Hand-over after the visit to the farm-machinery dealer group

They sell to spraying contractors and want a folding six-rotor crop-spraying drone under their own name, 1,000 a year. Their customers treat small and wet fields that a tractor can't enter, and carry the aircraft between farms in a pickup.

What they need:
- Carries 30 litres of spray liquid. Ready to fly with its battery, but without liquid, it weighs 34 kg.
- Total lift at least 1.7 times the loaded weight, for gusts and quick stops.
- Six minutes of hover with a full tank on one battery.
- Sprays 8 L/min at 3 bar.
- At most 3.3 m in any direction over the turning blades. Folded, at most 850 mm wide and 1.9 m long.
- One person folds it, refills it, changes the battery and takes the tank out for rinsing, all without tools.
- It uses the pack that their chargers already serve: 51.8 V nominal (14 cells in series), 28 Ah, 10 kg, 131 x 218 mm in plan and 325 mm high, contacts facing down.
- Holds its height over the crop, and sees obstacles ahead and behind.
- A hard landing with a full tank, at 2 g and with half of that load as drag from any side, must not crack the body.
- Works up to 40 °C in dust, rain and crop-chemical mist, and is hosed down every evening.

Our side: we are a normal drone builder. We have our own machine shop, sheet-metal and composite work, bonding, wiring and test flying, and regular suppliers for castings, forgings, extrusions, pressings, springs, rubber, electronics, surface treatment and every common kind of plastics moulding.

---

**Thirty litres on six rotors**

The brief adds up to 64 kg in the air, or 105 N a rotor in hover. I size each rotor for 216 N at its peak, which leaves room for the weight to grow.

Large, slow propellers save the battery. With 30 inch ones (762 mm) the side rotors stand 894 mm apart fore and aft, so their discs pass with 132 mm between them. At 34 inch only 30 mm would be left. At 24 inch the ideal hover power rises by a quarter. I stay with 762 mm.

The motors drive directly: 110 rpm/V, 4 N m rated and 8 N m peak. Peak torque goes with 216 N at 5,200 rpm, so rated torque gives 108 N. That is 648 N from six, or 66 kg held continuously. Each motor's controller lies under it in a die-cast box, on a thermal pad of about 0.11 K/W (1.2 mm over 91 x 40 mm at 3 W/mK).

Tank and battery stand one behind the other in the body. The liquid's centre lies 50 mm ahead of the middle and the battery's 137 mm behind it: 30 x 50 against 10 x 137 kg mm, almost in balance. Emptying the tank moves the centre of mass back by about 40 mm, which the rotors can trim. A battery on top of the tank would put 10 kg above the rotors and have to come off before the tank.

**Six arms into a pickup bed**

The four side arms fold flat along the body, the front pair rearward and the rear pair forward over them. Their axes lie at 702 and 760 mm above the ground, so the 35 mm tubes cross with 23 mm between them. TPU clips on the body hold them.

The nose and tail arms can't do the same. Swung sideways, a nose arm would reach 575 mm from the centre line, against the 425 mm allowed. So these two fold downward, and end 162 mm above the ground. Their blades must point inward first, since outward they would strike the ground. A wire fork on the arm holds the tips.

At peak thrust a side hinge carries 216 N x 0.738 m = 159 N m. A pin and a latch alone would leave the tongue's 0.1 mm of play in its 24 mm slot, which over its 38 mm of length makes 2 mm at the rotor. Instead, a knurled sleeve screws over the closed joint and wedges on a 1:20 cone that both halves share. It comes off its thread in eight turns, by hand. Two friction bushes of 6.5 N m each hold a nose arm, which weighs on them with about 8.6 N m, where it is put. Roots and knuckles are 7075, turned and milled.

The tubes are carbon, 35 x 32 mm. Bending at the knuckle's shoulder is 216 N x 691 mm over 1,268 mm³, or 118 MPa. The same long tube in aluminium would weigh 300 g instead of 174 g. A glass outer ply keeps the carbon off the aluminium clamped on it.

**One body that holds everything**

I weigh a pair of routed plates with bolted clamps against one moulding. With plates, the tank bay, battery guides, wet floor and cover seats all become extra pieces. A PA6-GF30 moulding with 3 mm walls and crossing webs includes them, and 1,000 a year is enough for a mould. It needs draft, though, and the arm roots need true seats, so two 32 mm seats per arm are drilled in line afterwards. On a side arm they lie about 75 mm apart, and the inner one carries about 2.3 kN at peak thrust. Steel sleeves under the cross bolts set each arm's roll and take the clamping force off the nylon.

The motor mounts and their lids come in sixes, so they reach 6,000 a year and are die-cast. Round motor parts are turned. Sheet-metal parts are laser-cut, and the covers are moulded in ASA. The tank is rotationally moulded in HDPE with 4 mm walls, and holds about 34 litres to the brim.

The legs are sawn 20 x 17 mm aluminium tubes, splayed by 14 degrees and joined by ties and skids. The ties carry the obstacle and terrain radars.

**Blades that pull 3.9 kN**

About 80 g at 164 mm radius and 545 rad/s pulls with 3.9 kN. The blades must also pivot for folding. Each turns on an 8 mm shoulder screw held in the hub below and a bridge above, so the screw works in double shear: 3,900 / (2 x 50) = 39 MPa of shear. Bending over the 17 mm between its two seats adds about 200 MPa, which its alloy steel takes, as it yields at about 900 MPa. The blade is moulded nylon round a steel bush, and coned up a little so that the pull offsets most of the lift's bending at the root. The propeller is balanced on the bench and goes on whole with four screws.

**Getting the liquid under the wash**

A single wide boom under the skids would need its own folding. Four short booms hang from the side arms instead and fold with them. Their eight nozzles lie 0.7 to 0.96 m from the centre line, under the side rotors. A rear boom would strike the front arm in folding, so its collar turns half a turn upward and a sprung pin locks it at both ends.

Two bought diaphragm pumps in the nose give 5 L/min each at 3.5 bar. A 12 mm hose feeds them from the tank through a flow meter, and 8 mm hoses run on to the booms.

**555 amps, and water everywhere**

At 8 N m a motor draws 92 A, so all six draw about 555 A. The battery gives 700 A, its socket 600 A and the distribution board, as drawn, 560 A. That leaves the board almost no margin, and a burnt one drops the aircraft. So its copper must become a quarter thicker, which would carry 560 x √1.25 = 626 A at the same heat and add a little weight. This rail has no fuse of its own, because a blown one would stop every motor. The pumps and the power module have 5 A fuses.

Each arm's two 6 mm² leads and its signal lead run unbroken from the controller through tube and hinge, where they bend round a 12 mm radius drum. Modules are sealed in their own cases, the board is lacquered, and the covers sit on foam tape.

**Building and servicing it**

Legs, skids and clips go on the body first, then the board, socket, meter and pumps. The arms come as finished units with their leads drawn through. Booms, hoses, deck, covers and propellers follow, and tank and battery drop in last. In the field the tank lifts out once its coupling and switch plug are undone. The battery slides down guide ribs on to its socket and latches under the floor.

**What the brief gets**

Not yet in the model below: the lighter structure, the rib's radius, the thicker leg walls, the board's thicker copper and the bigger blade eye. All five hold up any release.

- *Mass, 34 kg:* missed. The pieces add up to an estimated 38.2 kg. At least 4.2 kg must come out before release. What frame, arms and tank can each give up is still open, and the drop test must be made on the lightened frame.
- *Payload, 30 litres:* missed for now. The tank holds it, but the lift falls short. Rated torque carries 66 kg, so about 28 kg of liquid. A full tank needs 4.1 N m, 3 % over the rating. With 4.2 kg out of the structure it needs 3.9 N m, only 3 % under the rating, so a full-tank hover at 40 °C must show that the motors stand it.
- *Lift, 1.7 times:* to be tested. On paper it is 1,296 N against 669 N, or 1.9. But 5,200 rpm takes 47 V before losses (5,200 / 110), which a low battery may not hold at 555 A.
- *Six minutes:* to be flown. At an estimated 200 A the 28 Ah last about 8 minutes.
- *8 L/min at 3 bar:* to be tested. The eight size 03 tips pass about 9.5 L/min at 3 bar, close to the pumps' 10 L/min at 3.5 bar, and the hoses take some of that pressure.
- *Span, 3.3 m:* met, 2.94 m over the diagonal, 2.76 m across and 2.61 m long.
- *Folded, 850 mm by 1.9 m:* met, about 750 mm by 1.7 m.
- *One person, no tools:* to be tested. Sleeves, pins, filler cap, coupling and battery catches all work by hand, but the sleeves wedge on their cones, and a wet hand must be able to free them.
- *Battery pack:* its size is met: the bay is drawn round 131 x 218 mm, with 0.4 mm of play at its guides. The pack's contacts, waist and catches are my assumption, and must be matched to one of the dealers' own packs before release.
- *Height and obstacles:* radars face forward, back and down. Their view past skids and booms is to be tested.
- *Hard landing:* missed on paper. With drag from ahead I estimate 83 MPa in the front leg seats, against about 105 MPa for the nylon. With drag from the side the legs reach their yield, and one sharp rib corner reaches about 106 MPa. That corner is the body's weak spot, and needs a radius, to be worked out and then proven by a drop test. The legs need a thicker wall, or they stay bent.
- *40 °C, mist and hosing:* to be tested. The motors are open to the air that cools them.
- *1,000 a year:* the processes suit it; tooling is not costed.

The blade root worries me most. At full speed I estimate 50 MPa at its bore, and up to 88 MPa if the nylon lets go of the bush. Hover gives half, against an endurance of 35 to 40 MPa. With a loose bush that is 44 MPa, and the root would in time crack and throw the blade. The eye needs more nylon round its bush, enough to bring this well below 35 MPa, and the hub must make room for it. It needs a spin and fatigue test before release.

design.py (build123d, millimetres) builds the pieces and their assembly, and ends with product, the parts list, where each made piece names the folder of its shop programs. Its other words: bodies: what moves as one, the first standing still; joins: how the copies of a body hold; joints: a tree, each at 0 in the pose drawn; stops: copies that meet at the end of a range; cables: drawn only; order: each copy with the way it comes from, and how far; show: about six seconds of the product at work; carries: the load of its use; yearly: how many are made in a year; spec: the ratings, loads, sizes and flows of such a product; drives: what moves each axis; tools: tool points with their payload; balances: it walks, flies, swims or balances. Part 1 of 4:

FILE: design.py
"""Folding six-rotor crop sprayer, 30 litres. X forward, Y left, Z up."""

from functools import cache
from math import asin, atan2, cos, degrees, radians, sin, tan

from build123d import *


# ---------------------------------------------------------------- arms
# Each arm: hinge station, heading, roll that turns its fold side, length from hinge to rotor, hand of the rotor (1 anticlockwise).
FRONT_HINGE, FRONT_HEADING = (222, 287, 702), 72.5
REAR_HINGE, REAR_HEADING = (-272, 283, 760), 104
MID_HINGE = (428, 0, 737)
LONG_ARM, SHORT_ARM = 738, 497
# Neighbouring rotors turn opposite ways.
ARMS = {
    "nose": (MID_HINGE, 0, -90, SHORT_ARM, 1),  # folds downward
    "front left": (FRONT_HINGE, FRONT_HEADING, 0, LONG_ARM, -1),
    "rear left": (REAR_HINGE, REAR_HEADING, 180, LONG_ARM, 1),
    "tail": ((-MID_HINGE[0], 0, MID_HINGE[2]), 180, -90, SHORT_ARM, -1),
    "rear right": ((REAR_HINGE[0], -REAR_HINGE[1], REAR_HINGE[2]), -REAR_HEADING, 0, LONG_ARM, 1),
    "front right": ((FRONT_HINGE[0], -FRONT_HINGE[1], FRONT_HINGE[2]), -FRONT_HEADING, 180, LONG_ARM, -1),
}
PARKED = {"nose": 93, "front left": 88.5, "rear left": 89, "tail": 86, "rear right": 85, "front right": 87.5}  # each propeller's angle to its arm
TUBE_D = 35
TUBE_BORE = 32

# Hinge, along the arm from its pin
PIN_D, PIN_LENGTH, PIN_OFFSET = 12, 32, 8
PIN_KNURL, PIN_KNURL_D = 3.5, PIN_D + 0.06  # the knurl at its upper end bites in the cheek
PIN_PROFILE = [(PIN_D / 2 - 0.51, 0), (PIN_D / 2 - 0.01, 0.5), (PIN_D / 2 - 0.01, PIN_LENGTH - PIN_KNURL - 0.5),
               (PIN_KNURL_D / 2, PIN_LENGTH - PIN_KNURL), (PIN_KNURL_D / 2, PIN_LENGTH - 0.5), (PIN_KNURL_D / 2 - 0.5, PIN_LENGTH)]
# Two friction bushes, 6.5 N m each, grip the pin. The nose or tail arm weighs on them with 8.6 N m, and stays where it is put.
BUSH_D, BUSH_BORE, BUSH_LENGTH = 14, PIN_D - 0.04, 10
HINGE_D, SLOT = 41, 24
SLOT_FLOOR, BUTT = -18.5, 26
SEAT_D = 32  # the frame holds each root in two seats, drilled in line
SHANK_D, SHANK_BORE, SHANK_END = SEAT_D - 0.1, 22, -137
FLANGE_D, FLANGE_FROM, FLANGE_TO = 45, -33.4, -31
LOCK_D, LOCK_PITCH = 40, 1.5
LOCK_FROM, LOCK_RELIEF = 35, 3
# Under each cross bolt a flanged sleeve fits H7 bores in the frame's tower and the root. As a dowel it sets the arm's roll, and it takes
# the bolt's clamp, so that none bears on nylon.
ROOT_BOLTS, SPOT_LEVEL, TOWER_TOP = (-84, -126), 13, 4.5
ROOT_SLEEVE_D, ROOT_SLEEVE_PLAY, ROOT_SLEEVE_BORE = 10, 0.03, 5.3
ROOT_SLEEVE_FLANGE_D, ROOT_SLEEVE_FLANGE, ROOT_SLEEVE = 12.4, 1.5, SEAT_D / 2 + TOWER_TOP - SPOT_LEVEL
SEAL_D, SEAL, SEAL_FACE = 44, 6, -37.4  # foam, squeezed by a third between flange and frame
SEAL_BORE = 31  # stretched over the shank
CONE_END, CONE_TAPER = LOCK_FROM - LOCK_RELIEF, 1 / 20  # root and knuckle lie on one cone, which is HINGE_D across at its end


def cone_r(x):
    return HINGE_D / 2 + (CONE_END - x) * CONE_TAPER / 2


# A greased O-ring 39 x 2.5, squeezed by an eighth, drags on the sleeve's last turns and keeps spray off the cone.
DRAG_CORD, DRAG_AT, DRAG_GROOVE = 2.5, -25, 3.4
DRAG_FLOOR = cone_r(DRAG_AT) - 0.88 * DRAG_CORD
TONGUE, KNUCKLE_END = 23.9, 47
DRUM_R, DRUM_BLEND = 12, 5  # the tongue's tail is a drum round the pin, on which the leads bend at three diameters
TONGUE_TAIL = -DRUM_R - 0.5
SPIGOT_END, SPIGOT_BORE = 122, 24
WAY_WIDTH, WAY_FLOOR = 14, PIN_OFFSET - DRUM_R  # the leads' way past the pin
WAY_END, SPIGOT_FLOOR = 33, 26.5
LEAD_WAYS = {1: (-6.6, 3.6), -1: (-6.6, -3.6), 0: (-8.6, 0)}  # plus, minus and throttle lead: Y and Z
LEAD_BUSH, LEAD_BUSH_D, LEAD_BUSH_PROUD = 12, SHANK_BORE + 1.8, 1.5
SLEEVE_D, SLEEVE_TRAVEL = 50, 63
SLEEVE_KNURL = (5, 40)  # a fine knurl for the hand
# One screw under each arm clocks the tube on its knuckle, backs up the bond, and stops the unscrewed sleeve
STOP_AT, STOP_WAYS = KNUCKLE_END + SLEEVE_TRAVEL + 3.5, [(0, 0, 1), (0, 0, -1), (0, 1, 0)]
# Fully folded, the knuckle's cone lies on the edge of the fork's floor.
FULL_FOLD = round(2 * degrees(atan2(-SLOT_FLOOR, cone_r(SLOT_FLOOR) - PIN_OFFSET) + atan2(CONE_TAPER, 2)), 1)

ROOT_PROFILE = [(SHANK_END, SHANK_D / 2 - 0.8), (SHANK_END + 0.8, SHANK_D / 2), (FLANGE_FROM, SHANK_D / 2), (FLANGE_FROM, FLANGE_D / 2),
                (FLANGE_TO, FLANGE_D / 2), (FLANGE_TO, cone_r(FLANGE_TO)), (BUTT - 0.5, cone_r(BUTT - 0.5)), (BUTT, cone_r(BUTT) - 0.5)]
KNUCKLE_NECK = [(CONE_END, HINGE_D / 2), (CONE_END, LOCK_D / 2 - 1.2), (LOCK_FROM, LOCK_D / 2 - 1.2), (LOCK_FROM, LOCK_D / 2)]
KNUCKLE_PROFILE = [(TONGUE_TAIL, cone_r(TONGUE_TAIL)), *KNUCKLE_NECK, (KNUCKLE_END - 1, LOCK_D / 2), (KNUCKLE_END, LOCK_D / 2 - 1),
                   (KNUCKLE_END, TUBE_BORE / 2 - 0.05), (SPIGOT_END - 1, TUBE_BORE / 2 - 0.05), (SPIGOT_END, TUBE_BORE / 2 - 1.05)]
# The sleeve is screwed along the knuckle until it wedges on the cone of both halves, which takes up all play; it stays 1 clear of the flange.
SLEEVE_FROM = -35
SLEEVE_OUTSIDE = [(SLEEVE_FROM, SLEEVE_D / 2 - 0.5), (SLEEVE_FROM + 0.5, SLEEVE_D / 2), (KNUCKLE_END - 1.5, SLEEVE_D / 2),
                  (KNUCKLE_END, SLEEVE_D / 2 - 1.5)]
SLEEVE_INSIDE = [(SLEEVE_FROM, FLANGE_D / 2 + 0.2), (FLANGE_TO + 1, FLANGE_D / 2 + 0.2), *((x, cone_r(x)) for x in (FLANGE_TO + 3, LOCK_FROM - 1))]

# ---------------------------------------------------------------- drive pod, from where the rotor's axis meets the arm's
TRAY_FROM, TRAY_TO, TRAY_HALF = -80, 46, 31
TRAY_UNDER, TRAY_RIM, CAST_WALL = 18.5, 36, 2.5
CAST_DRAFT = 2
CLAMP_FROM, CLAMP_D = -62, 42
TUBE_END, SLIT = 18, 3.5
SHOULDER_BORE, LENS_SEAT = 33, 5.5  # the tube stops on a shoulder
POD_SCREWS, POD_DRAIN = (-5, 5), 33  # on each side two set screws reach through the tube's wall and keep the rotor upright
KEEL_FROM, KEEL_TO = -50, 30
KEEL_HALF, KEEL_DEPTH = 7, 32
KEEL_BOLTS, KEEL_BOLT_Z = (-40, -14, 12), -26
MOTOR_BOLTS = [(x, y) for x in (-18, 18) for y in (-25.5, 25.5)]
MOUNT_RIBS = (-25, -11, 11, 25)
LEAD_WINDOW, LEAD_FLOOR = (22, 39.5, 18), 12.5  # from, to, width
LID_TOP, HUMP_TO = 38, -53.5
HUMP_TOP, PHASE_X = 43, -32
# The controller's whole underside lies on a thermal pad, squeezed by a fifth, on the tray's flat floor. Lugs keep it within its float,
# and three ribs under the lid hold it down once the motor's screws are tight. The lid is bedded on silicone sealant.
ESC_FROM, ESC_TO, ESC_HALF, ESC_FLOAT = TRAY_FROM + 5, 16, 20, 0.5
TRAY_FLOOR, HEAT_PAD, TROUGH = TRAY_UNDER + CAST_WALL, 1.5, (12.4, 17.2, 13)  # each trough: from, to, floor
ESC_Z = TRAY_FLOOR + 0.8 * HEAT_PAD
ESC_TOP, ESC_LUG, ESC_SIDE_LUGS, ESC_END_LUGS = TRAY_RIM - 3.5, 2.5, (-66, 0), 15
BOSS_HALF, LID_RIB = 4.3, 2
LID_RIBS = (-51, *(side * (MOTOR_BOLTS[-1][0] - BOSS_HALF - 0.3 - LID_RIB / 2) for side in (1, -1)))
# The stator's three pins stand in a bell, which is clocked by a reamed hole in the base. As the motor is set down, the bell's lead-in
# draws the controller's raised socket into line before the pins meet it. An O-ring seals the two, and a foam ring shuts the lid's hole.
PHASE_HOLE_D, PHASE_LID_HOLE_D, BELL_D, BELL_BORE, BELL_FROM = 24, 25, 23.9, 20.2, ESC_TOP + 0.8
PHASE_BOSS_D, PHASE_BOSS_TOP, PHASE_LEAD_IN = 20, 43, 0.8
PHASE_RING_Z, PHASE_CORD, PHASE_GROOVE_D, PHASE_GROOVE = 37, 1.5, 17.8, 2.1
PLUG_SEAL_D, PLUG_SEAL = 33, 5  # squeezed by 30 % between controller and lid
PHASE_PIN_D, PHASE_PIN, PHASE_PIN_R = 5, 8, 5
PHASE_PINS = [(PHASE_X + PHASE_PIN_R * cos(radians(a)), PHASE_PIN_R * sin(radians(a))) for a in (60, 180, 300)]
MOTOR_D, STATOR_D, STATOR_BORE = 104, 96, 34  # 9616 stator
STACK_FROM, STACK = 47.5, 16
BEARING_BORE, BEARING_D = 12, 24  # 6901
BEARING_WIDTH = 6
BEARING_Z = (43, 60)
BASE_D, BASE_PAD_D, BASE_PAD_TOP = 100, 76, 44
BASE_TOP, BASE_VENT_D = 67.5, 14
BASE_VENT_R, BASE_VENT_ANGLES = 40.5, (66, 90, 114)  # on both sides, clear of the lid
BEARING_TOP = BEARING_Z[1] + BEARING_WIDTH
SPACER_LENGTH = BEARING_Z[1] - BEARING_Z[0] - BEARING_WIDTH
OUTER_SPACER = (23.9, 21)
INNER_SPACER = (15, 12.1)
RING_FROM, RING_TO, YOKE_BORE = 41, 67, 100.8
CAP_RIM, CAP_TOP, CAP_CEILING = 73, 75, 70.5
CAP_SLOTS, CAP_SLOT_WIDTH, CAP_SLOT_TOP = 12, 14, CAP_CEILING
HUB_D, SHAFT_HEAD_D, SHAFT_HEAD = 40, 16, 2
HUB_CIRCLE, HUB_ANGLE = 32, 60  # the hub's four screws stand beside the bridge, so that a balanced propeller goes on whole
BASE_PROFILE = [(BASE_D / 2, LID_TOP), (BASE_D / 2, LID_TOP + 2), (BASE_PAD_D / 2, LID_TOP + 2), (BASE_PAD_D / 2, BASE_PAD_TOP),
                (STATOR_BORE / 2 + 2, BASE_PAD_TOP), (STATOR_BORE / 2 + 2, STACK_FROM), (STATOR_BORE / 2 - 0.02, STACK_FROM),
                (STATOR_BORE / 2 - 0.02, BASE_TOP - 0.8), (STATOR_BORE / 2 - 0.82, BASE_TOP)]
BASE_BORE = [(BEARING_D / 2 + 0.5, LID_TOP), (BEARING_D / 2, LID_TOP + 0.5), (BEARING_D / 2, BEARING_TOP), (OUTER_SPACER[1] / 2, BEARING_TOP),
             (OUTER_SPACER[1] / 2, BASE_TOP)]
CAP_SKIRT, CAP_SKIRT_BORE = 64, 96
CAP_BOSS_D, CAP_BOSS_FROM = HUB_D, 68.2
SHAFT_FROM, SHAFT_D, SHAFT_PRESS_D = BEARING_Z[0] + 0.3, 12.005, 12.04

# Propeller, 30 inch
PROP_D, PIVOT_R, PIVOT_D = 762, 30, 8
BLADE_Z, BLADE_ROOT, WASHER = 93, 12, 0.5
HUB_PLATE, HUB_WIDTH = 4, 20
PILLAR_R, PILLAR_D, BRIDGE = 12, 7, 4
BLADE_SPRING = 1  # a wave washer under each blade keeps its friction
POST_TOP = BLADE_Z - BLADE_ROOT / 2 - WASHER - BLADE_SPRING
BRIDGE_Z = BLADE_Z + BLADE_ROOT / 2 + WASHER
BRIDGE_LENGTH = 82
BRIDGE_WINDOW, BRIDGE_HOLE_D = (12.5, 14, 7), 6  # a window's middle, length and width
# A pivot's shoulder fits H7 bores in bridge and hub, so that it takes the blade's pull in double shear and the thread takes none
PIVOT_HEAD_D, PIVOT_HEAD, PIVOT_PLAY = 12, 2, 0.03
PIVOT_SHOULDER, PIVOT_THREAD = 20, 6
PIVOT_FOOT = BRIDGE_Z + BRIDGE - PIVOT_HEAD - PIVOT_SHOULDER
# A blade's root is a full teardrop, moulded round a steel bush. It pulls 3.9 kN at 5200 rpm.
EYE_R, EYE_BUSH_D, EYE_BORE = 13.5, 16, PIVOT_D + 0.1
EYE_STRAIGHT, EYE_BLEND = 8, 28  # its flanks run straight past the hub's pillar, and blend into the blade
# Three round-ended flutes run out along its underside, so that it freezes without voids: where each starts, its heading and width
ROOT_FLUTES, FLUTE_LENGTH = [(8, 7.8, 1, 3.3), (12.5, 0, -2.5, 5), (8, -7.8, -6, 3.3)], 60
FLUTE_TOP, FLUTE_SLOPE = 2.6, 4
BLADE_PULL, BLADE_CENTRE = 3900, 134
# Blade sections from the pivot: station, leading edge (y, z), trailing edge (y, z), thickness, and fullness, from 1 for an oval to 0 for
# the aerofoil. Their centres rise at 1.3 degrees, so that the pull takes most of the lift's moment off the root
ROOT_SECTIONS = [(-18, (16, 0), (-17, 0), 18, 1), (0, (16, 0), (-17, 0), 16.5, 1), (18, (16, 0), (-18, 0), 11.5, 0.85),
                 (36, (16, 2), (-24, -2), 7, 0.6), (54, (16, 5), (-30.5, -5.5), 6.2, 0.35), (72, (16, 7.5), (-37, -8.5), 6.2, 0.15)]
BLADE_SECTIONS = [(90, (16, 9), (-43, -10), 6.2, 0), (PROP_D / 2 - PIVOT_R, (14, 9.5), (-10, 6), 2.4, 0)]
BLADE_SWING = round(180 - degrees(asin((EYE_R + PILLAR_D / 2) / (PIVOT_R - PILLAR_R))), 1)
# The nose and tail arms hang when folded: their blades are turned inward, and a wire fork is raised round their tips.
# In flight it lies along the tube
HOLDER_AT, HOLDER_Z, HOLDER_DROOP = 192, 22, 15
FORK_WIRE, FORK_HALF, FORK_LEG, FORK_BEND = 3, 33, 97, 5
HOLDER_HALF, HOLDER_FOOT, HOLDER_GRIP = (7, 11), 12.5, 0.2
FORK_NECK, FORK_SPLAY = HOLDER_HALF[1] + 3, 30  # its bends lie against the saddle's ends
BLADES_IN = 93
LENS_D, LENS_DOME_D, LENS_LENGTH = 43, 36, 24
LENS_SPIGOT, LENS_RIBS, LENS_TAB = 5, 8, 3.5
LENS_STEP, LENS_ROUND, LENS_EYE_D, LENS_BOSS_D = 10, 4.5, 20, 10
LAMP_D, LAMP_SEAT = 29.6, 5

# ---------------------------------------------------------------- body
WALL, DRAFT, WEB_DRAFT = 3, 1, 0.55
FLOOR, TAIL_FLOOR, WING_FLOOR = 664, 702, 724
WING_SLOPE = 35  # under each rear wing the floor runs up to the root without a step, and carries the arm's lift in tension
WING_BEVEL = 5  # on the front wings' upright corners
LEDGE_FLOOR, LEDGE_ROUND = 738, 6
RIM, REAR_RIM = 744, 797
SIDE, RIM_STEP = 177, -70
BROW_FROM, BROW_SLOPE = 252, 0.585
TAIL_FACE = -MID_HINGE[0] - SEAL_FACE
NOSE_FACE = 364
BAY = (-54, 151, 138, 27)  # tank bay: from, to, half width, bevel of its corners
BAY_ROUND = 8
BATTERY_FROM, BATTERY_TO, BATTERY_HALF = -203, -72, 109
BATTERY_BOTTOM, BATTERY_TOP, BATTERY_WAIST = 525, 850, 103
BATTERY_PLAY, BATTERY_CATCH, CATCH_HALF = 0.4, 5, 15  # round its waist and between its guides, and under the floor
BATTERY_MIDDLE, CATCH_TRAVEL = (BATTERY_FROM + BATTERY_TO) / 2, BATTERY_CATCH + 1
GUIDES_X, GUIDES_Y, GUIDE_TOP, GUIDE_LEAD = (-185, -90), 55, 740, 8  # ribs up the battery's bay
FINGER_WELL = (-163, -100, 50, 26)  # under the handle: from, to, half width, depth
SOCKET_X, SOCKET_TOP, SOCKET_BOLTS = -190, 712, (-18, 18)
SOCKET_BLADES = (-18, -9, 9, 18)
# Tops of the webs: leads and hoses pass over them.
SIDE_WEB, FRONT_WEB, NOSE_WEB, REAR_WEB = 727, 736, 766, 786
FRONT_WEB_X, NOSE_WEB_X, REAR_WEB_X = 190, 325, BATTERY_FROM - 4.3
CHEEK = 23.5  # from a side arm's axis to the web beside it
BRACE_GAP, BAY_GUSSET = 4.6, 34
SEAT_PAD, SEAT_PAD_TOP = 1.2, 22  # inside the wall round each root's outer seat
SEAT_DEPTH, DRAIN_D = 103, 3  # the seats' drill also skims the bolts' towers
BROW = [(252, 190), (369, 141), (398, 0)]
NOSE_KNEE = [(338, 140, 740), (364, 45, 742)]
EYE_PANEL = [(40, 762), (108, 762), (122, 798), (40, 806)]
VENT_FROM, VENT_PITCH = 62, 12
VENTS = 4
VENT_Z = (682, 712)
VENT_PANEL = [(54, 676), (119, 676), (119, 718), (54, 718)]
NOSE_LUG = (380, 12, 699)  # under the nose arm: to, half width, from
CAMERA_Z, CAMERA_BOLTS, CAMERA_LEAD = 679, (-12.5, 12.5), 33
CAMERA_SEAT, CAMERA_BOSS = 10, 11
TAIL_LAMP_Y, TAIL_LAMP_Z = 45, 770
WING_WINDOW, WINDOW_ROUND, WINDOW_DRAFT = (50, 746, 782), 5, 3  # length, from, to
COVER_WALL, PILOT_D = 2.4, 2.9
CANOPY_ROOF = [(197, 0, 877), (186, 124, 860), (399, 0, 834)]
CANOPY_SIDE = [(186, 124, 860), (369, 139, 817), (160, 197, 746)]
TANK_FRONT = [(166, 0, 744), (185, 0, 868), (151, 200, 744)]
CANOPY_GAP = 5
CANOPY_SIDE_SCREW, CANOPY_TIP_SCREW, CANOPY_SEAT = (0.88, 770), (376, 50, 824), 2  # share of the wall and height; place; under a head
GASKET, GASKET_GAP = 2, 1.4  # foam tape on the rim, under both covers
COVER_FRONT = -74
COVER_DECK = [(COVER_FRONT, 178), (-314, 172), (-386, 70)]
COVER_TOP, COVER_TRAY, COVER_SLOPE = 822, (-292, -60, 140, 814), 35
COVER_HUMP, HUMP_LIP = (-362, -304, 58, 836), 10
# A coaming leads the tray's water forward, past the socket, and an apron hangs down over the rear web
COAMING_TO, COAMING, APRON_FROM, APRON = -125, 5, 780, 1.6
OPENING = (BATTERY_FROM - 1.3, BATTERY_HALF + 3)
COVER_SCREWS = [(-117, 121), (-320, 88)]  # driven from below, up two pairs of towers
ROOT_CAP, TOWER = 2, 15
ROOT_TOWER, TOWER_WALL = 18, 2.5
TOWER_REACH, SEAT_WEB_TURN = 11.5, 93.5
ANTENNA, MAST_HEIGHT = (212, 217), 44
LINK_ANTENNA = (-355, 80)  # the radio's two hang under the tail
DECK_Z, DECK, DECK_SCREWS = 772, 2, [(187, 64), (331, 112)]
DECK_OUTLINE = [(352, 100), (330, 128), (215, 138), (181, 72)]
DECK_WINDOW = (216, 26, 90)  # middle, length, width
PUMP_X, PUMP_Y, PUMP_D = 220, 70, 52
PUMP_FEET = [(x, y) for x in (34, 80) for y in (-31, 31)]
PUMP_PORT, PUSH_IN = 46, 16  # its two stems, and how deep they go into meter and tee
PLATE_Z, PLATE = 674, 5
PLATE_SCREWS = [(254, 22), (302, 24)]
PLATE_SIZE = (244, 310, 108)
PUMP_Z = PLATE_Z + PLATE + PUMP_D / 2
METER_BOLTS, TEE_PORT, TEE_BODY, HOSE_HOLE_D = (-12, 12), 22, 15, 12
TEE_Y = PUMP_Y + PUMP_PORT - PUSH_IN + TEE_PORT
BOARD_X, BOARD_Z, BOARD = -252, 675, 3.6
BOARD_SIZE = (60, 120)
BOARD_SCREWS = [(x, y) for x in (-25, 25) for y in (-55, 55)]
# Plugs on the distribution board: where each one's middle lies.
BOARD_PLUGS = {"tail": (-18, 0), "rear left": (-16, 24), "rear right": (-16, -24), "front left": (16, 29), "front right": (16, -29), "nose": (16, 43),
               "power module": (16, -43), "left pump": (-10, 46), "right pump": (-10, -46)}
BOARD_INLET = (17, 12)
PLUG_PITCH = 11  # XT120
# The socket's copper lugs reach through the rear web and are screwed on to two terminals of the board
TERMINAL, TERMINAL_HEIGHT, TERMINAL_HOLE_D = 18, 12, 9
LUG_WIDTH, LUG, LUG_HOLE_D = 16, 4, 20
LUG_Z = BOARD_Z + BOARD + TERMINAL_HEIGHT + LUG / 2
LEAD_HOLES, LEAD_HOLE_D = [(178, -85), (-117, -153), (176, 0)], 8
# A rear boom's hose leaves the frame beside and below its arm's axis, through a hole in the inner seat's web and a slot in the sloping floor
REAR_HOSE, REAR_HOSE_HOLE, REAR_HOSE_SLOT = (-34, -66), (-70, 10, 58), (-83, 26, 11)
# Beside the tank the leads lie in clips above the slanted ribs, in four lanes and two rows, and the rear boom's hose inboard of them
LEAD_CLIPS, LANES, HOSE_LANE = (-55, 30, 120), (154.5, 160, 165, 170), 146
ROWS = (SIDE_WEB + 4, SIDE_WEB + 10)
SIGNAL = 2.5  # a sheathed lead of three or four cores

# Tank
TANK_WALL, TANK_EDGE = 4, 7
TANK_BOTTOM, TANK_REAR = 335, -68
TANK_WAIST = (BAY[0] + 5, BAY[1] - 5, BAY[2] - 3, 22)
TANK_BOW = 14  # the waist's front and back are arched: full, they swell 3.5 of the 5 that the bay leaves
PAD_SIZE, PAD_Z, PAD_AT = (50, 12, 4.5), 712, 0.72  # a foam pad in each corner of the bay, squeezed by a third, grips the tank
TANK_SHOULDER = [(200, RIM), (218, 760), (218, 820), (210, 842)]
TANK_STEP = [(186, 853), (118, 928)]
TANK_CROWN = (120, 955)
TANK_TOP = [(52, 0, 928), (52, 110, 928), (TANK_REAR, 0, 918)]
TANK_CORNERS = [((TANK_REAR, 125), (-32, 218)), ((158, 190), (142, 218))]
TANK_BROW = [[(174, 0, 920), (185, 0, 868), (172, 150, 866)], [(150, 117, 924), (172, 52, 918), (160, 162, 866)]]
TANK_CROWN_BACK = [[(52, 110, 928), (78, 110, 955), (112, 205, 850)], [(52, 110, 928), (78, 110, 955), (52, 0, 928)]]
NECK = (126, 0, 939)
NECK_TILT, NECK_D, NECK_PITCH = 22, 84, 5
NECK_HEIGHT, NECK_BORE = 19, 70
THREAD_DEPTH, THREAD_PLAY, NECK_THREAD_Z = 2.5, 0.5, 5.5
THREAD_TURNS, THREAD_ANGLE = 2, 30
NECK_CREST, CAP_ROOT, CAP_RELIEF = 1.3, 1.5, (13.5, 17.5)  # widths of the neck's ridge and of the cap's groove
HANDLE, HANDLE_D = (-48, 66, 979), 24
# Two threaded bosses are spin-welded to the tank's underside. Outlet, with its filter, and level switch screw into them from outside.
OUTLET_X, SWITCH_X, PORT_D, PORT_PITCH = 55, 5, 22, 1.5
PORT_HOLE_D, PORT_BOSS_D, PORT_BOSS = 28, 44, 6
PORT_GASKET_D, PORT_GASKET, PORT_FLATS, PORT_HEXAGON = 32, 2, 32, 6
CAP_D, CAP_HEIGHT, CAP_WALL = 98, 22, 2.5
CAP_RIBS, CAP_VENT_D, CAP_GROOVE = 12, 6, (3, 0.8)
CAP_SEAL, CAP_SEAL_D, CAP_SPIGOT_D = 3, NECK_D - 1, 77
CAP_SEAL_BORE = CAP_SPIGOT_D - 2

# Stowage clips: station, foot depth, foot top, where the stalk leaves the foot, screw heights; heights from CLIP_Z.
CLIP_Z, CLIP_HALF = 700, 17
CLIP_JAW, CLIP_MOUTH = 5.5, 31
CLIPS = {"low": (-157, 36, 51, 31, (-23, 42)), "high": (115, 22, 32, 14, (-24, -4))}

# ---------------------------------------------------------------- landing gear
LEG_D, LEG_WALL, LEG_X = 20, 1.5, 154
LEG_SPLAY, LEG_FROM, LEG_TO = 14, 11, 650
SKID_Y, SKID_LENGTH, FOAM_D = 343, 940, 46
FOAM_BORE, FOAM_LENGTH = LEG_D - 0.5, 222
SKID_Z = FOAM_D / 2
TIE_AT = 233
TIE_LENGTH = 2 * round(SKID_Y - TIE_AT * sin(radians(LEG_SPLAY)) - 15)
TEE_D, TEE_BORE = 27, 20.1
TEE_PAD, SHELL_GAP = 14.5, 0.6
SKID_TEE = (38, 68, 0, 46)  # half run, branch, its angle, its bolt
TEE_RIB, TEE_RIB_OUT, TEE_EAR = 3, 17, (9, 4.5, 21)  # along a skid tee's branch, and inboard at each end: length, width, reach
TIE_TEE = (32, 56, LEG_SPLAY, 38)
LEG_TOP = (FLOOR - SKID_Z) / cos(radians(LEG_SPLAY))
LEG_Y = SKID_Y - LEG_TOP * sin(radians(LEG_SPLAY))
LEG_SOCKET_WIDTH, LEG_SOCKET_HALF, LEG_SOCKET_LENGTH = 40, 14, 60
LEG_SOCKET_FLANGE, LEG_BOLT = 11, 624
LEG_SCREWS, LEG_SCREW_Y = (-12, 12), 152
LEG_BOSS, LEG_BOSS_D, LEG_RIB = 18.5, 13, 2.4  # the frame's bosses under their washers, and the ribs that tie these
SADDLE_Y, SADDLE_LENGTH = 48, 22
BRACKET, BRACKET_RADIUS, BRACKET_HALF = 2, 3, 58
BRACKET_FROM, BRACKET_BEND, BRACKET_HEIGHT = -42, 17, 46
RADAR_LEAN = 12
RADAR_SCREWS = (-30, 30)
RADAR_SCREW_AT = 36
TERRAIN_SCREWS = [(-28, -22), (-28, 22)]

# ---------------------------------------------------------------- spray booms
BOOM_AT = {"front left": 578, "rear left": 550, "rear right": 550, "front right": 578}  # from the hinge
BOOM_OFFSET, BOOM_DROP, DROP_D = 23, 230, 18
DROP_WALL, DROP_TOP, DROP_SEAT = 1, -19, 12
COLLAR_LENGTH, COLLAR_D, COLLAR_EAR = 44, 45, 3.75
COLLAR_EARS = (-33, 54)
COLLAR_SOCKET = -38
# A collar's halves are screwed tight on each other round a flanged band that is bonded on the tube. A lug in the band's slot
# allows half a turn, and a pin in one of its two holes locks the boom hanging or upright.
BAND_D, BAND_PLAY, BAND_FLANGE_D, BAND_FLANGE = 39, 0.2, 42, 1.8
BAND_HALF = COLLAR_LENGTH / 2 + BAND_PLAY + BAND_FLANGE
BAND_SLOT, LUG_HALF = (4, 14), 5
INDEX_X, INDEX_D, INDEX_BOSS, INDEX_TRAVEL = -10, 4, -29, 4
INDEX_TIP = -TUBE_D / 2 - 0.3
INDEX_SCREW, INDEX_DOG = 8, 1.5  # a front boom has a set screw in place of the pin: it seats on the band, its short dog 0.5 clear of the tube
COLLAR_SCREWS = [(-13, -27), (13, -27), (0, 45)]
COLLAR_DIMPLES = [(-11, 27), (11, 27)]
HOSE_SLOT = (-60, 38, 11)  # middle, length, width
BAR_SCREW_Z, BAR_BOSS = 34, 15  # one screw keeps the bar on the drop tube
STUD_D, STUD_TAP = 10, 9.5  # M10 x 1 for the hose's push-in stud, which bears only the pressure and the hose's pull
BAR_D, BAR_BORE, BAR_HALF = 15, 9, 92
BAR_SOCKET_D, BAR_SOCKET = 23, 40
ELBOW_REACH, ELBOW_ANGLE, ELBOW_LENGTH = 6, 55, 22
NOZZLE_AT, NOZZLE_DROP = 116, 64


# ================================================================ shared features
OVER = Rot(180, 0, 0)
ALONG_X = Rot(0, 90, 0)


def both_sides(half):
    """A closed outline, anticlockwise, from its left half, given from nose to tail."""
    return [*half, *((x, -y) for x, y in reversed(half) if y)]


def oblong(x0, x1, half):
    return both_sides([(x1, half), (x0, half)])


def grown(points, by):
    """An anticlockwise outline with every side moved outward."""
    corners = [Vector(p) for p in points]
    normals = [(b - a).normalized().cross(Vector(0, 0, 1)) for a, b in zip(corners, corners[1:] + corners[:1])]
    moved = [p + (m + n) * (by / (1 + m.dot(n))) for p, m, n in zip(corners, normals[-1:] + normals, normals)]
    return [(p.X, p.Y) for p in moved]


def drafted(points, z0, z1, draft, level=None, grow=0, corner=0):
    """A prism that has this outline at the height `level` and widens upward by the draft."""
    levels = [(z, grow + (z - (z0 if level is None else level)) * tan(radians(draft))) for z in (z0, z1)]
    if not corner:
        low, high = ([(x, y, z) for x, y in grown(points, out)] for z, out in levels)
        sides = [(low[k - 1], low[k], high[k], high[k - 1]) for k in range(len(points))]
        return Solid(Shell([Face(Wire.make_polygon(outline)) for outline in (low[::-1], *sides, high)]))
    with BuildPart() as prism:
        for z, out in levels:
            with BuildSketch(Plane.XY.offset(z)) as section:
                Polygon(*grown(points, out), align=None)
                fillet(section.vertices(), corner + out)
        loft(ruled=True)
    return prism.part


def spun(profile, axis=Axis.Z):
    """A solid of revolution: (radius, z) points about Z, or (x, radius) points about X."""
    with BuildPart() as solid:
        with BuildSketch(Plane.XZ if axis == Axis.Z else Plane.XY):
            Polygon(*profile, align=None)
        revolve(axis=axis)
    return solid.part


def rod(d, start, end, end_d=None):
    """A cylinder or cone between two points."""
    start, end = Vector(start), Vector(end)
    plane, length = Plane(start, z_dir=end - start), (end - start).length
    return Solid.make_cone(d / 2, end_d / 2, length, plane) if end_d and end_d != d else Solid.make_cylinder(d / 2, length, plane)


def block(x0, x1, y0, y1, z0, z1):
    return Solid.make_box(x1 - x0, y1 - y0, z1 - z0, Plane((x0, y0, z0)))


def faceted(facets, inside, wall=0):
    """A convex body, symmetric about XZ, from three points of each facet on its left side; with wall, the room in it."""
    with BuildPart() as body:
        add(block(-600, 600, -400, 400, 300, 1100))
        for points in facets:
            for side in (1, -1):
                a, b, c = (Vector(x, side * y, z) for x, y, z in points)
                normal = (b - a).cross(c - a).normalized()
                normal *= 1 if normal.dot(a - Vector(inside)) > 0 else -1
                if side > 0 or abs(normal.Y) > 1e-6:
                    split(bisect_by=Plane(a - normal * wall, z_dir=normal), keep=Keep.BOTTOM)
    return body.part


def lengthwise(a, b):
    """The facet along X through two (y, z) points."""
    return [(0, *a), (0, *b), (100, *b)]


def upright(a, b):
    """The upright facet through two (x, y) points."""
    return [(*a, 0), (*b, 0), (*b, 100)]


def mirrored(points):
    return [(p[0], side * p[1], *p[2:]) for p in points for side in (1, -1)]


def arm_place(name, rolled=False):
    """At the arm's hinge, X outward; rolled: Y to its fold side and Z along its pin."""
    hinge, heading, roll = ARMS[name][:3]
    return Pos(hinge) * Rot(0, 0, heading) * Rot(roll if rolled else 0, 0, 0)


def point(place, x=0, y=0, z=0):
    return (place * Pos(x, y, z)).position


def way(place, x=0, y=0, z=0):
    return point(place, x, y, z) - place.position


# ================================================================ body
def root_corner(name, across):
    """A corner of the face that an arm's root seals on, at the height of the rim."""
    at = point(arm_place(name), SEAL_FACE + (RIM - ARMS[name][0][2]) * tan(radians(DRAFT)), across)
    return at.X, at.Y


def brow_z(x):
    return RIM + (x - BROW_FROM) * BROW_SLOPE


FRONT_WING = [(250, 183), root_corner("front left", -38), root_corner("front left", 34), (140, SIDE)]
REAR_WING = [(-181, SIDE), root_corner("rear left", -34), root_corner("rear left", 40), (-317, 168), (TAIL_FACE, 70)]


def bevelled(a, corner, b):
    """The two ends of the bevel on an outline's corner."""
    return [tuple(Vector(corner) + (Vector(end) - Vector(corner)).normalized() * WING_BEVEL)[:2] for end in (a, b)]


FRONT_TIP = [*bevelled(*FRONT_WING[:3]), *bevelled(*FRONT_WING[1:])]
# The frame is open tubs and two rounded ledges, each with its outline at the rim and its floor. The rear tubs' floors slope up under the wings.
BOARD_BAY = (-292, 80)
FRAME_TUB = [(NOSE_FACE, 45), (352, 122), (338, 140), FRONT_WING[0], *FRONT_TIP, FRONT_WING[3], REAR_WING[0], BOARD_BAY]
LEDGES = [([(RIM_STEP - 8, SIDE + 7), (-136, SIDE + 7)], LEDGE_FLOOR), ([(RIM_STEP - 6, SIDE + 8), (-176, SIDE + 8)], LEDGE_FLOOR + 34)]
WING_TUBS = [([(-150, SIDE), *REAR_WING], TAIL_FLOOR), ([(-150, SIDE), *REAR_WING[:2], (BOARD_BAY[0], 220)], FLOOR)]
NOSE_FLARE = [[(*BROW[0], brow_z(BROW[0][0])), (*BROW[1], brow_z(BROW[1][0])), NOSE_KNEE[0]],
              [(*BROW[1], brow_z(BROW[1][0])), (*BROW[2], brow_z(BROW[2][0])), NOSE_KNEE[1]]]
WING_SIDE = Vector(REAR_WING[1]) - Vector(REAR_WING[0])
WING_MIDDLE = Vector(REAR_WING[0]) + WING_SIDE * 0.64


BAY_OUTLINE = both_sides([(BAY[1], BAY[2] - BAY[3]), (BAY[1] - BAY[3], BAY[2]), (BAY[0] + BAY[3], BAY[2]), (BAY[0], BAY[2] - BAY[3])])


def under_rim(gap=0):
    """All that lies below the covers' edge, which steps down at the tank and rises to the brow; with gap, so far below it."""
    with BuildPart() as below:
        with BuildSketch(Plane.XZ):
            Polygon((-600, 500), (600, 500), (600, brow_z(420) - gap), (420, brow_z(420) - gap), (BROW_FROM + gap / BROW_SLOPE, RIM),
                    (RIM_STEP + 3, RIM), (RIM_STEP, REAR_RIM - gap), (-600, REAR_RIM - gap), align=None)
        extrude(amount=400, both=True)
    return below.part


def nose_flare(wall):
    with BuildPart() as flare:
        add(faceted(NOSE_FLARE, (300, 0, 760), wall))
        add(block(235, 450, -230, 230, 700, 860), mode=Mode.INTERSECT)
    return flare.part


def ledge(outline, floor, wall):
    with BuildPart() as tub:
        add(drafted(both_sides(outline), floor + wall, 860, DRAFT, RIM, -wall, LEDGE_ROUND))
        fillet(tub.edges().group_by(Axis.Z)[0], LEDGE_ROUND - 1 - wall)
    return tub.part


def rear_wings(wall):
    with BuildPart() as wings:
        add([drafted(both_sides(outline), floor + wall, 860, DRAFT, RIM, -wall) for outline, floor in WING_TUBS])
        for name in ("rear left", "rear right"):
            slope = arm_place(name) * Pos(SEAL_FACE, 0, WING_FLOOR - REAR_HINGE[2]) * Rot(0, -WING_SLOPE, 0)
            split(bisect_by=Plane(slope).offset(wall))
    return wings.part


@cache
def frame_body(wall=0):
    """The frame's outside, drawn up past its rim; with wall, the room in it."""
    with BuildPart() as body:
        add(drafted(both_sides(FRAME_TUB), FLOOR + wall, 860, DRAFT, RIM, -wall))
        add([rear_wings(wall), *(ledge(*sizes, wall) for sizes in LEDGES), nose_flare(wall)])
        out = wall + (RIM - FLOOR) * tan(radians(DRAFT / 2))
        with BuildSketch(Plane.XY.offset(FLOOR)) as bay:
            Polygon(*grown(BAY_OUTLINE, out), align=None)
            fillet(bay.vertices(), BAY_ROUND + out)
        extrude(amount=200, taper=DRAFT / 2, mode=Mode.SUBTRACT)
    return body.part


def nose_boss():
    """The nose arm's seat, propped from below by a lug that is cored from the front."""
    to, half, bottom = NOSE_LUG
    forward, plan = Pos(to, 0, 0) * ALONG_X, oblong(-MID_HINGE[2] + 10, -bottom, half)
    lug = forward * (drafted(plan, NOSE_FACE - 2.5 - to, 0, -0.7, 0) - drafted(plan, NOSE_FACE - 3 - to, 1, 0.7, 0, -1.4))
    return rod(SEAT_D + 9.2, (NOSE_FACE - 4, 0, MID_HINGE[2]), (-TAIL_FACE, 0, MID_HINGE[2]), SEAT_D + 8.6) + lug


def beside_wall(a, b, share):
    """Where a tower stands that shares the wall from a to b, and how it is turned."""
    along = Vector(b) - Vector(a)
    at = Vector(a) + along * share + Vector(0, 0, TOWER / 2 + TOWER_WALL).cross(along.normalized())
    return at.X, at.Y, degrees(atan2(along.Y, along.X))


ROOT_CAP_TOWERS = [beside_wall(*FRONT_WING[:2], 0.33), beside_wall(*FRONT_WING[2:], 0.45)]
ROOT_CAP_SCREWS = [tower[:2] for tower in ROOT_CAP_TOWERS]
CANOPY_TOWER = beside_wall(FRAME_TUB[2], FRONT_WING[0], CANOPY_SIDE_SCREW[0])
CANOPY_SCREWS = [(*CANOPY_TOWER[:2], CANOPY_SIDE_SCREW[1]), CANOPY_TIP_SCREW]


def root_towers():
    """Where each root's cross bolts stand, on the root's axis, and how far their towers reach outward.

    A side arm's inner tower stands square to the web of the inner seat, and shares it.
    """
    places = []
    for name, (hinge, *_) in ARMS.items():
        outer, inner = (arm_place(name) * Pos(u, 0, 0) for u in ROOT_BOLTS)
        shared = Pos(inner.position) * Rot(0, 0, SEAT_WEB_TURN if hinge[1] > 0 else -SEAT_WEB_TURN)
        places += [(outer, ROOT_TOWER / 2), (shared, TOWER_REACH) if hinge[1] else (inner, ROOT_TOWER / 2)]
    return places


def screw_towers():
    """Hollow towers with a boss on top, for the root caps, the deck and the canopy: x, y, top, turn."""
    left = [*((x, y, RIM, turn) for x, y, turn in ROOT_CAP_TOWERS), *((*p, DECK_Z, 0) for p in DECK_SCREWS), (*CANOPY_SCREWS[0], CANOPY_TOWER[2])]
    return [(x, side * y, top, side * turn) for x, y, top, turn in left for side in (1, -1)]


COVER_TOWERS = mirrored([(*p, REAR_RIM) for p in COVER_SCREWS])
LEG_SCREW_PLACES = {end: mirrored([(end * LEG_X + x, LEG_SCREW_Y) for x in LEG_SCREWS]) for end in (1, -1)}
LEG_BOSSES = [*LEG_SCREW_PLACES[1], *LEG_SCREW_PLACES[-1]]


def towers(wall=0):
    """The outsides of the towers that stand on the floor; with wall, the hollows that are cored in them from below."""
    half, small = ROOT_TOWER / 2, oblong(-TOWER / 2, TOWER / 2, TOWER / 2)
    tops = [(place * Pos(0, 0, -SEAT_D / 2 + (-TOWER_TOP if wall else 0.2)), oblong(-half, reach, half)) for place, reach in root_towers()]
    tops += [(Pos(x, y, top - 12 - wall) * Rot(0, 0, turn), small) for x, y, top, turn in screw_towers()]
    tops += [(Pos(x, y, top - (WALL if wall else 0)), small) for x, y, top in COVER_TOWERS]
    return [top * drafted(plan, FLOOR - 1 - top.position.Z, 0, -DRAFT, 0, -wall) for top, plan in tops]


def web(path, top, thickness):
    """An upright web along a path in plan, that thick at its top."""
    corners = [Vector(p) for p in path]
    normals = [(b - a).normalized().cross(Vector(0, 0, 1)) for a, b in zip(corners, corners[1:])]
    across = [(m + n) * (thickness / 2 / (1 + m.dot(n))) for m, n in zip(normals[:1] + normals, normals + normals[-1:])]
    outline = [p + n for p, n in zip(corners, across)] + [p - n for p, n in zip(corners, across)][::-1]
    return drafted([(p.X, p.Y) for p in outline], FLOOR + 1, top, -WEB_DRAFT, top)


def beside_root(name, along, across):
    return tuple(point(arm_place(name), along, across))[:2]


def cheek_to(name, x):
    """Runs in beside an arm's root, on the side of the nose, until it reaches that station."""
    start = beside_root(name, SEAL_FACE, -CHEEK)
    return [start, (x, start[1] + (x - start[0]) * tan(radians(ARMS[name][1])))]


# Slanted ribs keep the open channels beside tank and battery, and the one across the nose, from twisting.
SIDE_BRACES = [*((x, SIDE - 1.5 if k % 2 else BATTERY_HALF + 3.8) for k, x in enumerate(range(-154, -43, 37))),
               *((x, BAY[2] + 1 if k % 2 else SIDE - 1.5) for k, x in enumerate(range(-43, 142, 23)))]
FRONT_KNEE = cheek_to("front left", FRONT_WEB_X)[1][1]
FRONT_BRACES = [(BAY[1] + 1 if k % 2 else FRONT_WEB_X, FRONT_KNEE * (5 - k) / 5) for k in range(6)]
# Every pocket between the ribs has a drain.
DRAINS = [*(((a[0] + b[0] + c[0]) / 3, (a[1] + b[1] + c[1]) / 3) for a, b, c in zip(SIDE_BRACES[1:], SIDE_BRACES[2:], SIDE_BRACES[3:])),
          *((164, y) for _, y in FRONT_BRACES[1:]), (168, 125), (-136, 121), (-185, 128), (-228, 80), (-345, 55), (-372, 16), (236, 64), (236, 28),
          (240, 112), (300, 64), (300, 120), (314, 30), (345, 80), (340, 16), (-61, 50), beside_root("front left", -56, 12),
          beside_root("rear left", -110, -16), beside_root("rear left", -115, -47), (139, 139), (132.5, 155.5), (-129, 167), (-156, 130), (-190, 163)]


def braces(corners, along):
    """A zigzag's ribs land a little apart on the walls, so that no lump forms and no edge of the core is sharp."""
    apart = Vector(along) * BRACE_GAP / 2
    return [([tuple(Vector(a) + apart)[:2], tuple(Vector(b) - apart)[:2]], SIDE_WEB, 1.5) for a, b in zip(corners, corners[1:])]


def webs():
    """Each arm's lift goes from its two seats into webs that cross the body to the opposite arm.."""
    left = [([beside_root("front left", *p) for p in ((SEAL_FACE, CHEEK), (-122, CHEEK), (-185, CHEEK + 3))], SIDE_WEB, 3),
            ([(141, SIDE - 1.5), (249, 182)], FRONT_WEB, 2.6), ([(-319, 167), (-182, SIDE - 1.5)], REAR_RIM - 2, 2.4),
            *braces(SIDE_BRACES, (1, 0)), *braces(FRONT_BRACES, (0, -1)),
            ([(BATTERY_TO + 3, BATTERY_HALF + 3.3), (BAY[0], BATTERY_HALF + 3.3)], RIM - 2, 2),
            ([(NOSE_WEB_X, CHEEK), (NOSE_FACE + 30, CHEEK)], NOSE_WEB - 2, 1.6), ([(-NOSE_WEB_X + 3, CHEEK), (TAIL_FACE, CHEEK)], REAR_WEB - 2, 1.6),
            *(([(REAR_WEB_X, y), (REAR_WEB_X - 12, y)], REAR_WEB - 2, 1.5) for y in (30, 70)),
            *(([(FRONT_WEB_X, y), (NOSE_WEB_X, y)], FLOOR + 8, 2.2) for y in (42, 88))]
    through = [(cheek_to("front left", FRONT_WEB_X), FRONT_WEB, 2.4), (cheek_to("rear left", REAR_WEB_X), REAR_WEB, 2.2),
               ([(NOSE_WEB_X, SIDE)], NOSE_WEB, 2.2), ([(-305, 167.5), (-NOSE_WEB_X, 0)], REAR_WEB, 2.6),
               ([(276, SIDE)], FLOOR + 8, 2.2)]
    return [*(web([(x, side * y) for x, y in path], *sizes) for path, *sizes in left for side in (1, -1)),
            *(web(both_sides(path), *sizes) for path, *sizes in through)]

def leg_seats():
    """Each leg screw stands in a boss. Ribs lead a landing's pull from the bosses into the webs and walls round them.."""
    top, y = FLOOR + LEG_BOSS, LEG_SCREW_Y
    first, last = LEG_X + LEG_SCREWS[1], -LEG_X + LEG_SCREWS[0]
    ribs = [[(127, y), (first, y)], [(-215, y), (-131.5, y)], [(last, BATTERY_HALF + 3.8), (last, y), (last - 6, SIDE - 1.5)]]
    return [*(rod(LEG_BOSS_D + 0.4, (*p, FLOOR + 1), (*p, top), LEG_BOSS_D) for p in LEG_BOSSES),
            *(web([(p[0], side * p[1]) for p in path], top, LEG_RIB) for path in ribs for side in (1, -1))]


def seat_pads():
    return [web([beside_root(name, SEAL_FACE - WALL, across) for across in (-CHEEK, CHEEK)], ARMS[name][0][2] + SEAT_PAD_TOP, 2 * SEAT_PAD)
            for name in ARMS if name != "nose"]


def wing_window(side):
    """It opens to the side, for a short slide: its sills are drafted, and its outer end is bevelled across the slanting wall."""
    length, low, high = WING_WINDOW
    along = WING_SIDE.normalized()
    wall = Plane((WING_MIDDLE.X, WING_MIDDLE.Y, (low + high) / 2), x_dir=along, z_dir=(along.Y, -along.X, 0))
    bevel = 1 / tan(asin(-along.X) - radians(WINDOW_DRAFT))
    with BuildPart() as window:
        for out in (-WALL - 0.5, 1.5):
            grow = out * tan(radians(2 * WINDOW_DRAFT))
            with BuildSketch(wall.offset(out)), Locations((out * bevel / 2, 0)):
                RectangleRounded(length + out * bevel, high - low + 2 * grow, WINDOW_ROUND + grow)
        loft(ruled=True)
    return window.part if side > 0 else window.part.mirror(Plane.XZ)


def frame_windows():
    """The moulded openings of the nose, the tail and the two wings, each with the way that it looks out."""
    nose = [rod(SEAT_D - 0.9, (NOSE_FACE - 6, 0, MID_HINGE[2]), (700, 0, MID_HINGE[2]), SEAT_D + 5.4)]
    nose += [rod(d, (NOSE_FACE - depth, y, CAMERA_Z), (700, y, CAMERA_Z), d + 6.4)
             for y, d, depth in (*((y, 2.25, CAMERA_BOSS + 2) for y in CAMERA_BOLTS), (CAMERA_LEAD, 6, 6))]
    tail = [rod(10.6, (TAIL_FACE + 6, TAIL_LAMP_Y, TAIL_LAMP_Z), (-700, TAIL_LAMP_Y, TAIL_LAMP_Z))]
    for side in (1, -1):
        for y in range(VENT_FROM, VENT_FROM + VENTS * VENT_PITCH, VENT_PITCH):
            slot = [(344, side * (y + dy), z) for dy, z in ((14, VENT_Z[0]), (19, VENT_Z[0]), (5, VENT_Z[1]), (0, VENT_Z[1]))]
            nose.append(Solid.extrude(Face(Wire.make_polygon(slot)), (350, 0, 0)))
    return [(nose, (1, 0, 0)), (tail, (-1, 0, 0)), *(([wing_window(side)], (0, side, 0)) for side in (1, -1))]


def nose_panels():
    """Shallow recesses with bevelled edges: two under the brow, and two round the vents."""
    cheek = FRAME_TUB[:2]
    lower = [*((*p, RIM) for p in cheek), (cheek[0][0] - (RIM - FLOOR) * tan(radians(DRAFT)), cheek[0][1], FLOOR)]
    panels = []
    for facet, panel, depth in ((NOSE_FLARE[1], EYE_PANEL, 1), (lower, VENT_PANEL, 0.7)):
        a, b, c = (Vector(p) for p in facet)
        normal = (c - a).cross(b - a).normalized()
        normal *= 1 if normal.X > 0 else -1
        for side in (1, -1):
            outlines = [[(a.X + (out - (y - a.Y) * normal.Y - (z - a.Z) * normal.Z) / normal.X, side * y, z) for y, z in grown(panel, out)]
                        for out in (-depth, depth)]
            panels.append(Solid.make_loft([Wire.make_polygon(outline) for outline in outlines], ruled=True))
    return panels


def wing_slot(name, side):
    middle, length, width = REAR_HOSE_SLOT
    with BuildPart() as slot:
        with BuildSketch(Plane(arm_place(name) * Pos(middle, side * REAR_HOSE[0], REAR_HOSE[1]))):
            RectangleRounded(length, width, 4)
        extrude(amount=2 * width, both=True)
    return slot.part


def battery_bay():
    """Its side walls sweep up to the rear web as gussets, where that web turns into the wings."""
    top, half = RIM - 2 + BAY_GUSSET, BATTERY_HALF + 3.8
    with BuildPart() as walls:
        add(web(both_sides([(REAR_WEB_X, half), (BATTERY_TO + 3.8, half)]), top, 1.4))
        with BuildSketch(Plane.XZ):
            with Locations((REAR_WEB_X - 1, RIM - 2)):
                RectangleRounded(200, 100, BAY_GUSSET + 14, align=Align.MIN)
        extrude(amount=SIDE, both=True, mode=Mode.SUBTRACT)
    return walls.part


def battery_guides():
    """Ribs on the four walls of the bay, with a lead-in, set the battery over its socket before the blades meet it."""
    paths = [[(x, side * (BATTERY_HALF - 1)), (x, side * (BATTERY_HALF + 3.8))] for x in GUIDES_X for side in (1, -1)]
    paths += [[(a, y), (b, y)] for a, b in ((REAR_WEB_X, BATTERY_FROM + 1), (BATTERY_TO - 1, BATTERY_TO + 3.8)) for y in (GUIDES_Y, -GUIDES_Y)]
    plan = oblong(BATTERY_FROM, BATTERY_TO, BATTERY_HALF)
    room = drafted(plan, FLOOR, GUIDE_TOP + 1, 0.2, FLOOR + WALL, BATTERY_PLAY) + drafted(plan, GUIDE_TOP - GUIDE_LEAD, GUIDE_TOP + 1, 15)
    return [web(path, GUIDE_TOP, 1.8) - room for path in paths]


def battery_opening():
    """The floor is open for the battery's waist, but for a shelf under its socket."""
    x0, x1, half = BATTERY_FROM + 3 - BATTERY_PLAY, BATTERY_TO - 3 + BATTERY_PLAY, BATTERY_WAIST + BATTERY_PLAY
    return drafted(both_sides([(x1, half), (x0, half), (x0, 30), (SOCKET_X + 12, 30)]), FLOOR - 5, FLOOR + WALL + 1, 0)


@cache
def frame_moulding():
    with BuildPart() as inside:  # towers, webs and the battery's bay
        add(towers())
        add([battery_bay(), *webs(), *seat_pads(), *battery_guides()])
        add([rod(7.8, (x, y, top - 48), (x, y, top), 7) for x, y, top in mirrored([CANOPY_TIP_SCREW])])
        add(leg_seats())
        add([web([(NOSE_FACE - CAMERA_BOSS - 1, y), (NOSE_FACE, y)], CAMERA_Z + 3.5, 7) for y in CAMERA_BOLTS])
        add(frame_body(WALL / 2), mode=Mode.INTERSECT)
    with BuildPart() as frame:
        add(frame_body())
        add(nose_boss())
        add(under_rim(GASKET_GAP), mode=Mode.INTERSECT)
        add(frame_body(WALL), mode=Mode.SUBTRACT)
        add(inside.part)
        low_bosses = [*((BOARD_X + x, y, BOARD_Z, 7, 2.4) for x, y in BOARD_SCREWS),
                      *((x, y, PLATE_Z, 8, PILOT_D) for x, y in mirrored(PLATE_SCREWS))]
        add([rod(d + 0.4, (x, y, FLOOR + 1), (x, y, top), d) for x, y, top, d, _ in low_bosses])
        add([rod(8.4, (x, y, top - 13), (x, y, top), 8) for x, y, top, _ in screw_towers()])
        under_boss = oblong(NOSE_FACE - CAMERA_BOSS + 1, NOSE_FACE - 4, 1.3)
        add([*towers(TOWER_WALL), *(Pos(0, y, 0) * drafted(under_boss, FLOOR - 1, CAMERA_Z - 3.5, -DRAFT, CAMERA_Z) for y in CAMERA_BOLTS)],
            mode=Mode.SUBTRACT)
        pilots = [rod(d, (x, y, FLOOR + 1.2), (x, y, top)) for x, y, top, _, d in low_bosses]
        pilots += [rod(PILOT_D - 0.15, (x, y, top - 12.5), (x, y, top), PILOT_D + 0.1) for x, y, top, _ in screw_towers()]
        pilots += [rod(PILOT_D - 0.5, (x, y, top - 34), (x, y, top), PILOT_D + 0.15) & frame_body(WALL) for x, y, top in mirrored([CANOPY_TIP_SCREW])]
        add([rod(3.8, (x, y, top - WALL), (x, y, top)) for x, y, top in COVER_TOWERS], mode=Mode.SUBTRACT)
        pilots += [rod(ROOT_SLEEVE_D - 1, point(place, z=-SEAT_D), point(place, z=-SEAT_D / 2 + 1)) for place, _ in root_towers()]
        add(pilots, mode=Mode.SUBTRACT)
        add([rod(6.6, (*p, FLOOR + WALL), (*p, FLOOR + LEG_BOSS), 6.9) for p in LEG_BOSSES], mode=Mode.SUBTRACT)
        floor_holes = [*((x, y, 6.6) for x, y in LEG_BOSSES), *((SOCKET_X, y, 4.5) for y in SOCKET_BOLTS),
                       (PUMP_X, 0, 14), *((PUMP_X + x, 0, 3.4) for x in METER_BOLTS), *mirrored([(PUMP_X, TEE_Y, HOSE_HOLE_D)]),
                       *((x, y, LEAD_HOLE_D) for x, y in LEAD_HOLES)]
        add([rod(d, (x, y, FLOOR - 1), (x, y, FLOOR + WALL + 2)) for x, y, d in floor_holes] + [battery_opening()], mode=Mode.SUBTRACT)
        add([rod(DRAIN_D, (x, y, FLOOR - 1), (x, y, WING_FLOOR + WALL + 0.5)) for x, y in set(mirrored(DRAINS))], mode=Mode.SUBTRACT)
        add([wing_slot("rear left", 1), wing_slot("rear right", -1)], mode=Mode.SUBTRACT)
        add([rod(10.5, (x, y, TAIL_FLOOR - 1), (x, y, TAIL_FLOOR + WALL + 1)) for x, y in mirrored([LINK_ANTENNA])], mode=Mode.SUBTRACT)
        add([cutter for cutters, _ in frame_windows() for cutter in cutters], mode=Mode.SUBTRACT)
        add(nose_panels(), mode=Mode.SUBTRACT)
    return frame.part


def clip_place(kind, side):
    """On the frame's leaning side wall: X outward, Y up."""
    at = (CLIPS[kind][0], side * (SIDE + (CLIP_Z - RIM) * tan(radians(DRAFT))), CLIP_Z)
    return Location(Plane(at, x_dir=(0, side, 0), z_dir=(side, 0, 0))) * Rot(0, 0, -DRAFT)


def frame_drillings():
    """Holes that are drilled in the frame's sides and webs: start, way, size, depth."""
    holes = [(point(clip_place(kind, side), 0, z), way(clip_place(kind, side), -1), 4.5, 6) for kind in CLIPS for side in (1, -1)
             for z in CLIPS[kind][4]]
    holes += [(point(arm_place(name), SEAL_FACE + 0.5), way(arm_place(name), -1), SEAT_D, SEAT_DEPTH) for name in ARMS]
    holes += [(Vector(REAR_WEB_X + 2.2, side * BOARD_INLET[1], LUG_Z), Vector(-1, 0, 0), LUG_HOLE_D, 6) for side in (1, -1)]
    start, d, depth = REAR_HOSE_HOLE
    return holes + [(point(arm_place(name), start, side * REAR_HOSE[0], REAR_HOSE[1]), way(arm_place(name), -1), d, depth)
                    for name, side in (("rear left", 1), ("rear right", -1))]


def sleeve_holes():
    """Reamed through the root towers' tops in the seats' jig, so that they set each arm's roll."""
    return [(point(place, z=-SEAT_D / 2), Vector(0, 0, -1), ROOT_SLEEVE_D, TOWER_TOP + 1) for place, _ in root_towers()]


def make_frame():
    with BuildPart() as frame:
        add(frame_moulding())
        add([rod(d, at - along * 3, at + along * depth) for at, along, d, depth in frame_drillings() + sleeve_holes()], mode=Mode.SUBTRACT)
    return frame.part


@cache
def canopy_body(wall=0):
    front = [(*BROW[1], brow_z(BROW[1][0])), (*BROW[2], brow_z(BROW[2][0])), (BROW[2][0] - 1, 0, brow_z(BROW[2][0]) + 20)]
    with BuildPart() as body:
        add(faceted([CANOPY_ROOF, CANOPY_SIDE, front], (260, 0, 800), wall))
        add(faceted([TANK_FRONT], (50, 0, 800), -CANOPY_GAP - wall), mode=Mode.SUBTRACT)  # its back follows the tank
        add(block(100, 450, -260, 260, RIM - 10, 900), mode=Mode.INTERSECT)
    return body.part


def cover_boss(at, body):
    """A boss that hangs from a cover's inside on to its tower, with the screw's pilot hole."""
    top = Vector(at) + Vector(0, 0, 35)
    return (rod(6.8, at, top, 7.6) & body(COVER_WALL / 2)) - (rod(PILOT_D + 0.1, at, top, PILOT_D - 0.6) & body(COVER_WALL))


def canopy_wells():
    """The rooms for the heads of the canopy's screws."""
    return [rod(7.2, (x, y, z + CANOPY_SEAT), (x, y, z + 32), 8) for x, y, z in mirrored(CANOPY_SCREWS)]
